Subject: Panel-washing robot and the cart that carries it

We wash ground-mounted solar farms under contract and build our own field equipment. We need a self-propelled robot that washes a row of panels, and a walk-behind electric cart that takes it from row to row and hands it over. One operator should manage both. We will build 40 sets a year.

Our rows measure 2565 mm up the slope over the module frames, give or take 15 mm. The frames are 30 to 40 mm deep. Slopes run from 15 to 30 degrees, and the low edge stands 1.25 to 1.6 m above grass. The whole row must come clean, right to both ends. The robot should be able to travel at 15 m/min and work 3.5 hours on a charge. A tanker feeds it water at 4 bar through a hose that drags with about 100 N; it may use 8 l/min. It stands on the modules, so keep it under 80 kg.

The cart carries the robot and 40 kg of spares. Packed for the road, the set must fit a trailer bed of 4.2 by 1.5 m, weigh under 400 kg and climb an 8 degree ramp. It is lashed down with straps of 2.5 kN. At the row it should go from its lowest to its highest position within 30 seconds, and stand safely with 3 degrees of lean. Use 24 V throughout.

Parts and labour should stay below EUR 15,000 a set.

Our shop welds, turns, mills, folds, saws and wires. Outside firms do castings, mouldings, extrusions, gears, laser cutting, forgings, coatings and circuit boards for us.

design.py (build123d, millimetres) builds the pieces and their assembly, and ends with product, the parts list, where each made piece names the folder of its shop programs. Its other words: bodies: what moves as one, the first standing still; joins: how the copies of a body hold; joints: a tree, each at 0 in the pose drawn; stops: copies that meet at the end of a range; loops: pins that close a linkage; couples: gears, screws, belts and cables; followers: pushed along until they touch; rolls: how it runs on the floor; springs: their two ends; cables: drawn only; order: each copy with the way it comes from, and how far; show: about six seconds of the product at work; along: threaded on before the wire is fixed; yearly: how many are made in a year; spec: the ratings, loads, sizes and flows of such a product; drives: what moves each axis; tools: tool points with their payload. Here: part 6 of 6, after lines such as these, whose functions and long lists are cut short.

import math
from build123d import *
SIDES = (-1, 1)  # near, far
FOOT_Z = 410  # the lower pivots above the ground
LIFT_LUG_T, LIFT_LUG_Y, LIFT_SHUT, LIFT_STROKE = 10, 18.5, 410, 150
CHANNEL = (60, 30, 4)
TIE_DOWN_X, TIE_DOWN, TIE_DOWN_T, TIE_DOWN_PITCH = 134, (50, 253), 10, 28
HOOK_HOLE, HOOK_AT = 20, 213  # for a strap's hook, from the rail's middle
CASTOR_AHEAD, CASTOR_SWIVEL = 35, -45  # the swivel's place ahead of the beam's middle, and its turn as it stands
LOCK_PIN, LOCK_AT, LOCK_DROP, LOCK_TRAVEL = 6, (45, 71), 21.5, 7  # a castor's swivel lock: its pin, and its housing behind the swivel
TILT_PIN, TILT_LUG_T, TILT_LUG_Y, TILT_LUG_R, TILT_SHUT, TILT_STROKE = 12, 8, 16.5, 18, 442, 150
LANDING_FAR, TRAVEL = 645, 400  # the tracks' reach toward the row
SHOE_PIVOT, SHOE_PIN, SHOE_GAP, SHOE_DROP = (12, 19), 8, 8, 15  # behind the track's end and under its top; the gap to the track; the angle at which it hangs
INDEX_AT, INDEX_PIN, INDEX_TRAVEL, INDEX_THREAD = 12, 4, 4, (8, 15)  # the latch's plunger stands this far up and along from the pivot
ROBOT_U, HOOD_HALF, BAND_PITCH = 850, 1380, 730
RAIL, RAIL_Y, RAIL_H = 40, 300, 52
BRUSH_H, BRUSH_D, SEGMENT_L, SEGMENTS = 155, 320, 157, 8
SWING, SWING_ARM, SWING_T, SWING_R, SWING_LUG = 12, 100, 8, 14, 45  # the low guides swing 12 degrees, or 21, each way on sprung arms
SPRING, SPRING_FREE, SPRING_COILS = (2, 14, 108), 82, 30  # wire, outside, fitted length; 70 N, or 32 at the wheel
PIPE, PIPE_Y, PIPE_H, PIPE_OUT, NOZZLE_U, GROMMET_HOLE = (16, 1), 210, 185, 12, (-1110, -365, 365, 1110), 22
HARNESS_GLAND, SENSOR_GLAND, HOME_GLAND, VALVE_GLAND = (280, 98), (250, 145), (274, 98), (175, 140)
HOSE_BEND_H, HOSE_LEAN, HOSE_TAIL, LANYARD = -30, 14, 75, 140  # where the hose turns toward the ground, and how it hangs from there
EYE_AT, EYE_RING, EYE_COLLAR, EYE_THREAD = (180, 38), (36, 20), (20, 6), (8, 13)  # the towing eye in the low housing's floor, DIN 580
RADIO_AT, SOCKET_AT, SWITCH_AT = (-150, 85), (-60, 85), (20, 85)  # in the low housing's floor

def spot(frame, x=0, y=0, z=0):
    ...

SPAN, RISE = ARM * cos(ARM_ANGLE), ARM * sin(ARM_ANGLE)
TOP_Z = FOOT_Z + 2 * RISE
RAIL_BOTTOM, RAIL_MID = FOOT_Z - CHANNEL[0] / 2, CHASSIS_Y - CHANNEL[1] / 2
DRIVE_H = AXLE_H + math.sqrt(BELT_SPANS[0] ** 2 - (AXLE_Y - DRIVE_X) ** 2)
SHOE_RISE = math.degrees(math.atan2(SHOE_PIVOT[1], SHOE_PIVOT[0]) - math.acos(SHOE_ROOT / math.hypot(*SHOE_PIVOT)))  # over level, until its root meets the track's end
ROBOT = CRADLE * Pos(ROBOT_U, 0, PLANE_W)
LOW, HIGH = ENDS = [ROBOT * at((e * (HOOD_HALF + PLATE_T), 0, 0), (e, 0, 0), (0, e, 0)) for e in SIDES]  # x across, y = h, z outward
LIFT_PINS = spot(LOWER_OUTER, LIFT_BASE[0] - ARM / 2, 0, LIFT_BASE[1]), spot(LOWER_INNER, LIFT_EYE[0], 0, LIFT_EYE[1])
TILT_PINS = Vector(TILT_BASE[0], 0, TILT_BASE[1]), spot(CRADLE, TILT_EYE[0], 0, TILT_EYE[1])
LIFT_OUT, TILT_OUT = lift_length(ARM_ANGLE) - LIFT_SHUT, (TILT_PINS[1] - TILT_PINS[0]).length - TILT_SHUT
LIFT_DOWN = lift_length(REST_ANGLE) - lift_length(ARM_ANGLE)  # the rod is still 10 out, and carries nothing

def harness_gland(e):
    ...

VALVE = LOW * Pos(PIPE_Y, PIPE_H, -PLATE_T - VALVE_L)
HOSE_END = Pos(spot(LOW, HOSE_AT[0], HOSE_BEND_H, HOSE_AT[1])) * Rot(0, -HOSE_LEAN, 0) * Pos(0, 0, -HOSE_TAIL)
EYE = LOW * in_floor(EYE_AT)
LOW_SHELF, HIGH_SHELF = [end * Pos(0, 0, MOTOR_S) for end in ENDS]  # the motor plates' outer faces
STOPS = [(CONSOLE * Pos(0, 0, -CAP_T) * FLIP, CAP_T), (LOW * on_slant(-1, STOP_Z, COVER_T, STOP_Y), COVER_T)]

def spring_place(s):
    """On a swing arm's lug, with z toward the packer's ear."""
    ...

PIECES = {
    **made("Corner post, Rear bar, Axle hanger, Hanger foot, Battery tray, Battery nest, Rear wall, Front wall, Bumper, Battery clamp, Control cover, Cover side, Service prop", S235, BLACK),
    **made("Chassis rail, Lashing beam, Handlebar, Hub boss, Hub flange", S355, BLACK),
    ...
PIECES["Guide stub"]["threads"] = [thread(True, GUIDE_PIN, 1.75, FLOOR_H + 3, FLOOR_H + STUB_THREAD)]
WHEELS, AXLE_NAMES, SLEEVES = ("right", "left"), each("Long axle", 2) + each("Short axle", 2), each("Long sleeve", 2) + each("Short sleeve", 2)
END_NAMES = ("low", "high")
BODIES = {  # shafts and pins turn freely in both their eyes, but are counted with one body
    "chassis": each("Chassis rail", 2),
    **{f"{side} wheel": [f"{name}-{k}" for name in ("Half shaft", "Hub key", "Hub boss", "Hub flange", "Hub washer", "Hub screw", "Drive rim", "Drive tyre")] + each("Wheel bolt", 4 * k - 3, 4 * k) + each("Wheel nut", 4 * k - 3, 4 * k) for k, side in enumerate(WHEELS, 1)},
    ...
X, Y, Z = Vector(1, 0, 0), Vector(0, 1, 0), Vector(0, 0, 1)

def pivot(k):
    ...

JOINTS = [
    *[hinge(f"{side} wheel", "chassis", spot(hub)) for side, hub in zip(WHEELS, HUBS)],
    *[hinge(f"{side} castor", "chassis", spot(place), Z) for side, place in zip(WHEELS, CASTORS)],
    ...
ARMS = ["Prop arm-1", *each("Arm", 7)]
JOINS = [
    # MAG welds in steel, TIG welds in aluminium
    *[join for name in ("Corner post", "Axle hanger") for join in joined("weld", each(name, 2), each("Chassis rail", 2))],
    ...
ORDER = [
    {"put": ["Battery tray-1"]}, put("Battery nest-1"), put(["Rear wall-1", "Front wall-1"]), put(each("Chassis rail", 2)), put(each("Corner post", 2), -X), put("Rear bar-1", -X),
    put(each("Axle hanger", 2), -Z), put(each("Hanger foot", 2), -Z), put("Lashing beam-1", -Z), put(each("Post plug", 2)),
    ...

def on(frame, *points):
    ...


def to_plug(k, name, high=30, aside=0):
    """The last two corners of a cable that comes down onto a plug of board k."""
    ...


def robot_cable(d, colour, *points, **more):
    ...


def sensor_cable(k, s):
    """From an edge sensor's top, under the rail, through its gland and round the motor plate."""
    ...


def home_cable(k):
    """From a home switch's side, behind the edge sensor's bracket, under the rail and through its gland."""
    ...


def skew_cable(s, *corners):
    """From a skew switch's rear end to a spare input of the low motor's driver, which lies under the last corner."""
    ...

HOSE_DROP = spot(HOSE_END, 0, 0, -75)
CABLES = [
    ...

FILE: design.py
    *[robot_cable(7, colour, *on(LOW_SHELF, (-100, 184.5, z), (-100, 222, z), (-63, 222, z))) for colour, z in (("red", 26), ("black", 35))],  # pack to contactor
    *[robot_cable(5, colour, *on(LOW_SHELF, (-7, h, 16), (50, h, 16))) for colour, h in (("red", 228), ("black", 204))],  # contactor to driver
    robot_cable(3, "red", *on(LOW_SHELF, (-75, 184.5, 46), (-75, 245, 46)), *to_plug(1, "supply", 38, -4)),  # control supply
    robot_cable(4, "grey", *on(LOW_SHELF, (-45, 212, 40), (-45, 212, 56)), *to_plug(1, "supply", 48, 2)),  # coil and the board's return
    robot_cable(4, "grey", *on(LOW_SHELF, (60, 226, 25), (60, 226, 42)), *to_plug(1, "link", 34, 5)),  # RS-485 to the low motor's driver
    robot_cable(6, "black", *on(LOW_SHELF, (120, 216, 16), (160, 216, 30), (160, DRIVE_H, 30))),  # low travel motor
    robot_cable(4, "black", *on(STOPS[1][0], (8, 18, -30), (8, 60, -30)), *to_plug(1, "panel", 42)),  # its plug is pulled as the cover comes off
    robot_cable(3, "grey", *on(LOW, (RADIO_AT[0], 40, RADIO_AT[1]), (RADIO_AT[0], 52, RADIO_AT[1]), (-200, 52, 98), (-196, 195, 112)), *to_plug(1, "command", 48)),
    *[robot_cable(d, "black", *on(LOW, (x, 40, z), (x, 59.5, z))) for d, (x, z) in ((5, SOCKET_AT), (3, SWITCH_AT))],  # socket and main switch to the pack
    robot_cable(4.5, "black", *on(VALVE, (0, -35, 15), (0, -35, -6)), *on(LOW, (*VALVE_GLAND, -72), (*VALVE_GLAND, 40), (180, 205, 40), (180, 205, 104)), *to_plug(1, "output", 40)),
    robot_cable(3, "grey", *on(LOW_SHELF, (-18, 222, 40), (-18, 222, 52)), *to_plug(1, "link", 44)),  # the harness's signal pairs
    robot_cable(15, "black", *on(LOW_SHELF, (-63, 203, 14), (-195, 194, 14)), *on(LOW, (-262, 140, 62), (*harness_gland(-1), 36), (*harness_gland(-1), -55)),
                *on(ROBOT, *[(e * (HOOD_HALF - 130), RAIL_Y - 11, RAIL_H + RAIL / 2 + 8) for e in SIDES]),
                *on(HIGH, (*HARNESS_GLAND, -55), (*HARNESS_GLAND, 52)), *on(HIGH_SHELF, (185, 195, 16), (90, 275, 16), (35, 275, 16)), bend=3),  # harness
    robot_cable(11, "black", *on(HIGH_SHELF, (-35, 275, 16), (-110, 275, 16), (-110, 214, 16))),  # driver to brush driver
    robot_cable(9, "black", *on(HIGH_SHELF, (-110, 200, 25), (-110, 200, 54), (-110, 153, 54)), bend=3),  # brush motor
    robot_cable(6, "black", *on(HIGH_SHELF, (20, 262, 25), (20, 262, 50), (170, 180, 50), (170, DRIVE_H - 8, 50))),  # high travel motor
    *[sensor_cable(k, s) for k in (0, 1) for s in SIDES],
    *[home_cable(k) for k in (0, 1)],
    skew_cable(-1, (228, 142, 44), (228, 142, 98), (105, 205, 98)),
    skew_cable(1, (-240, 105, 42), (-120, 200, 42), (162, 228, 42), (162, 228, 97), (105, 226, 97)),
    robot_cable(2, "grey", HOSE_DROP, *[HOSE_DROP + Vector(x, 0, z - LANYARD) for x, z in ((0, 0), (13, -13), (0, -26), (-13, -13), (-3, -3))]),  # lanyard of the dust cap
]

product = {
    "name": "Solar panel washing robot on its transfer cart",
    "yearly": 40,
    "pieces": PIECES,
    "bodies": BODIES,
    "joins": JOINS,
    "joints": JOINTS,
    "loops": [
        {"between": ["upper outer", "upper inner"], "at": pivot(3), "axis": list(Y)},
        {"between": ["chassis", "roller 1"], "type": "slot", "at": [-SPAN / 2, -RAIL_MID, FOOT_Z], "axis": list(Y), "along": list(X)},
        {"between": ["deck", "roller 3"], "type": "slot", "at": [-SPAN / 2, -RAIL_MID, TOP_Z], "axis": list(Y), "along": list(X)},
        {"between": ["lift rod", "lower inner"], "at": list(LIFT_PINS[1]), "axis": list(Y)},
        {"between": ["tilt rod", "cradle"], "at": list(TILT_PINS[1]), "axis": list(Y)},
    ],
    "stops": [
        *[{"joint": "lift", "at": LIFT_DOWN, "between": [lower, upper]} for lower, upper in zip(ARMS[:4], ARMS[4:])],
        {"joint": "lift", "at": LIFT_STROKE - LIFT_OUT, "between": ["Lift rod-1", "Lift barrel-1"]},
        *[{"joint": "tilt", "at": end - TILT_OUT, "between": ["Tilt rod-1", "Tilt barrel-1"]} for end in (0, TILT_STROKE)],
        *[{"joint": f"{end} shoe", "at": angle, "between": [f"{end.title()} shoe-1", f"Landing track-{k}"]} for k, end in enumerate(END_NAMES, 1) for angle in (0, SHOE_DROP + SHOE_RISE)],
        {"joint": "travel", "at": 0, "between": ["Robot rail-1", "Buffer-1"]},
        *[{"joint": f"swing {k}", "at": e * SWING, "between": [f"Guide stub-{k}", f"Guide bracket-{k}"]} for k in (1, 2) for e in SIDES],
        *[{"joint": f"{side} lock", "at": end, "between": [f"Castor lock-{k}", f"Castor plate-{k}"]} for k, side in enumerate(WHEELS, 1) for end in (0, LOCK_TRAVEL)],
    ],
    "followers": [{"joint": f"swing {k}", "between": [f"Guide tread-{k}", "Landing track-1"], "toward": 1} for k in (1, 2)],
    "springs": [{"copy": f"Guide spring-{k}", "from": [f"swing {k}", list(spot(spring_place(s)))], "to": ["robot", list(spot(spring_place(s), 0, 0, SPRING[2]))]} for k, s in enumerate(SIDES, 1)],

    "couples": [
        *[couple for k, end in enumerate(END_NAMES, 1) for couple in (
            {"follows": f"axle {2 * k - 1}", "drive": "travel", "between": [f"Running tread-{2 * k - 1}", f"Landing track-{k}"], "friction": True},
            {"follows": f"{end} motor", "drive": f"axle {2 * k - 1}", "between": [f"Motor pulley-{k}", f"Axle pulley-{2 * k - 1}"], "belt": f"Short belt-{k}"},
            {"follows": f"axle {2 * k}", "drive": f"{end} motor", "between": [f"Axle pulley-{2 * k}", f"Motor pulley-{k}"], "belt": f"Long belt-{k}"})],
        *[{"follows": f"guide {k}", "drive": "travel", "between": [f"Guide tread-{k}", "Landing track-2"], "friction": True} for k in (3, 4)],
    ],
    "rolls": {"along": list(X), "wheels": [[f"{side} {wheel}", f"{tyre}-{k}"] for wheel, tyre in (("wheel", "Drive tyre"), ("castor wheel", "Castor tyre")) for k, side in enumerate(WHEELS, 1)]},
    "drives": [
        # One motor drives both wheels through the differential, and the cart is steered by hand; each half shaft is listed with its share
        # The "brake" of the lift is its load-holding valve, of the tilt its self-locking screw, and of the travel its worms
        *[{"joint": f"{side} wheel", "by": ["Transaxle-1", f"Half shaft-{k}"], "rated": 42, "peak": 75, "speed": 480, "brake": True} for k, side in enumerate(WHEELS, 1)],
        {"joint": "lift", "by": ["Lift barrel-1", "Lift rod-1"], "rated": 21000, "peak": 21000, "speed": 7, "brake": True},
        {"joint": "tilt", "by": ["Tilt barrel-1", "Tilt rod-1"], "rated": 6000, "peak": 6000, "speed": 5, "brake": True},
        *[{"joint": "travel", "by": [f"Travel gearmotor-{k}", f"Travel motor shaft-{k}"], "rated": 335, "peak": 500, "speed": 325, "brake": True} for k in (1, 2)],
        {"joint": "brush", "by": ["Brush gearmotor-1", "Brush motor shaft-1"], "rated": 11, "peak": 17, "speed": 1800},
    ],
    "tools": [{"on": "Cross member-1", "at": list(spot(ROBOT, 0, 0, BRUSH_H)), "payload_kg": 40}],  # the cradle is rated for the robot and this much more; it has no tool flange
    "cables": CABLES,
    "order": ORDER,
    "show": [
        {"move": {"lift": -50, "tilt": -70, **{f"{side} castor": -CASTOR_SWIVEL for side in WHEELS}}, "seconds": 1},
        {"move": {"roll": 900}, "seconds": 1.5},
        {"move": {"lift": 25, "tilt": 0, **{f"{side} lock": LOCK_TRAVEL for side in WHEELS}}, "seconds": 1.2},
        {"move": {"lift": 22, **{f"{end} shoe": SHOE_DROP + 7 for end in END_NAMES}}, "seconds": 0.3},
        {"move": {"lift": 25, "plunger": INDEX_TRAVEL, **{f"{end} shoe": SHOE_DROP for end in END_NAMES}}, "seconds": 0.3},
        {"move": {"latch": 90}, "seconds": 0.3},
        {"move": {"plunger": 0}, "seconds": 0.15},
        {"move": {"travel": TRAVEL, "brush": 1080}, "seconds": 1.5, "steady": True},
        {"move": {"travel": 0, "brush": 0}, "seconds": 1.5, "steady": True},
    ],
    "spec": {
        "grams": 280000,
        "volts": 24,
        "flows": [{"of": "water", "bar": 4, "in": list(spot(HOSE_END, 0, 0, -70)), "out": list(spot(ROBOT, NOZZLE_U[-1], -PIPE_Y, PIPE_H - 52)), "bore": 2}],
        "loads": [{"on": "Tie-down arm-1", "newtons": 2500, "way": list(-Z), "at": [TIE_DOWN_X, -RAIL_MID - HOOK_AT, FOOT_Z + CHANNEL[0] / 2 + TIE_DOWN_T]},  # a ratchet strap
                  {"on": "Towing eye-1", "newtons": 335, "way": list(-Y), "at": list(spot(EYE, EYE_RING[1] / 2, 0, EYE_RING[0] / 2))}],  # the low drive's pull on a snagged hose
    },
}
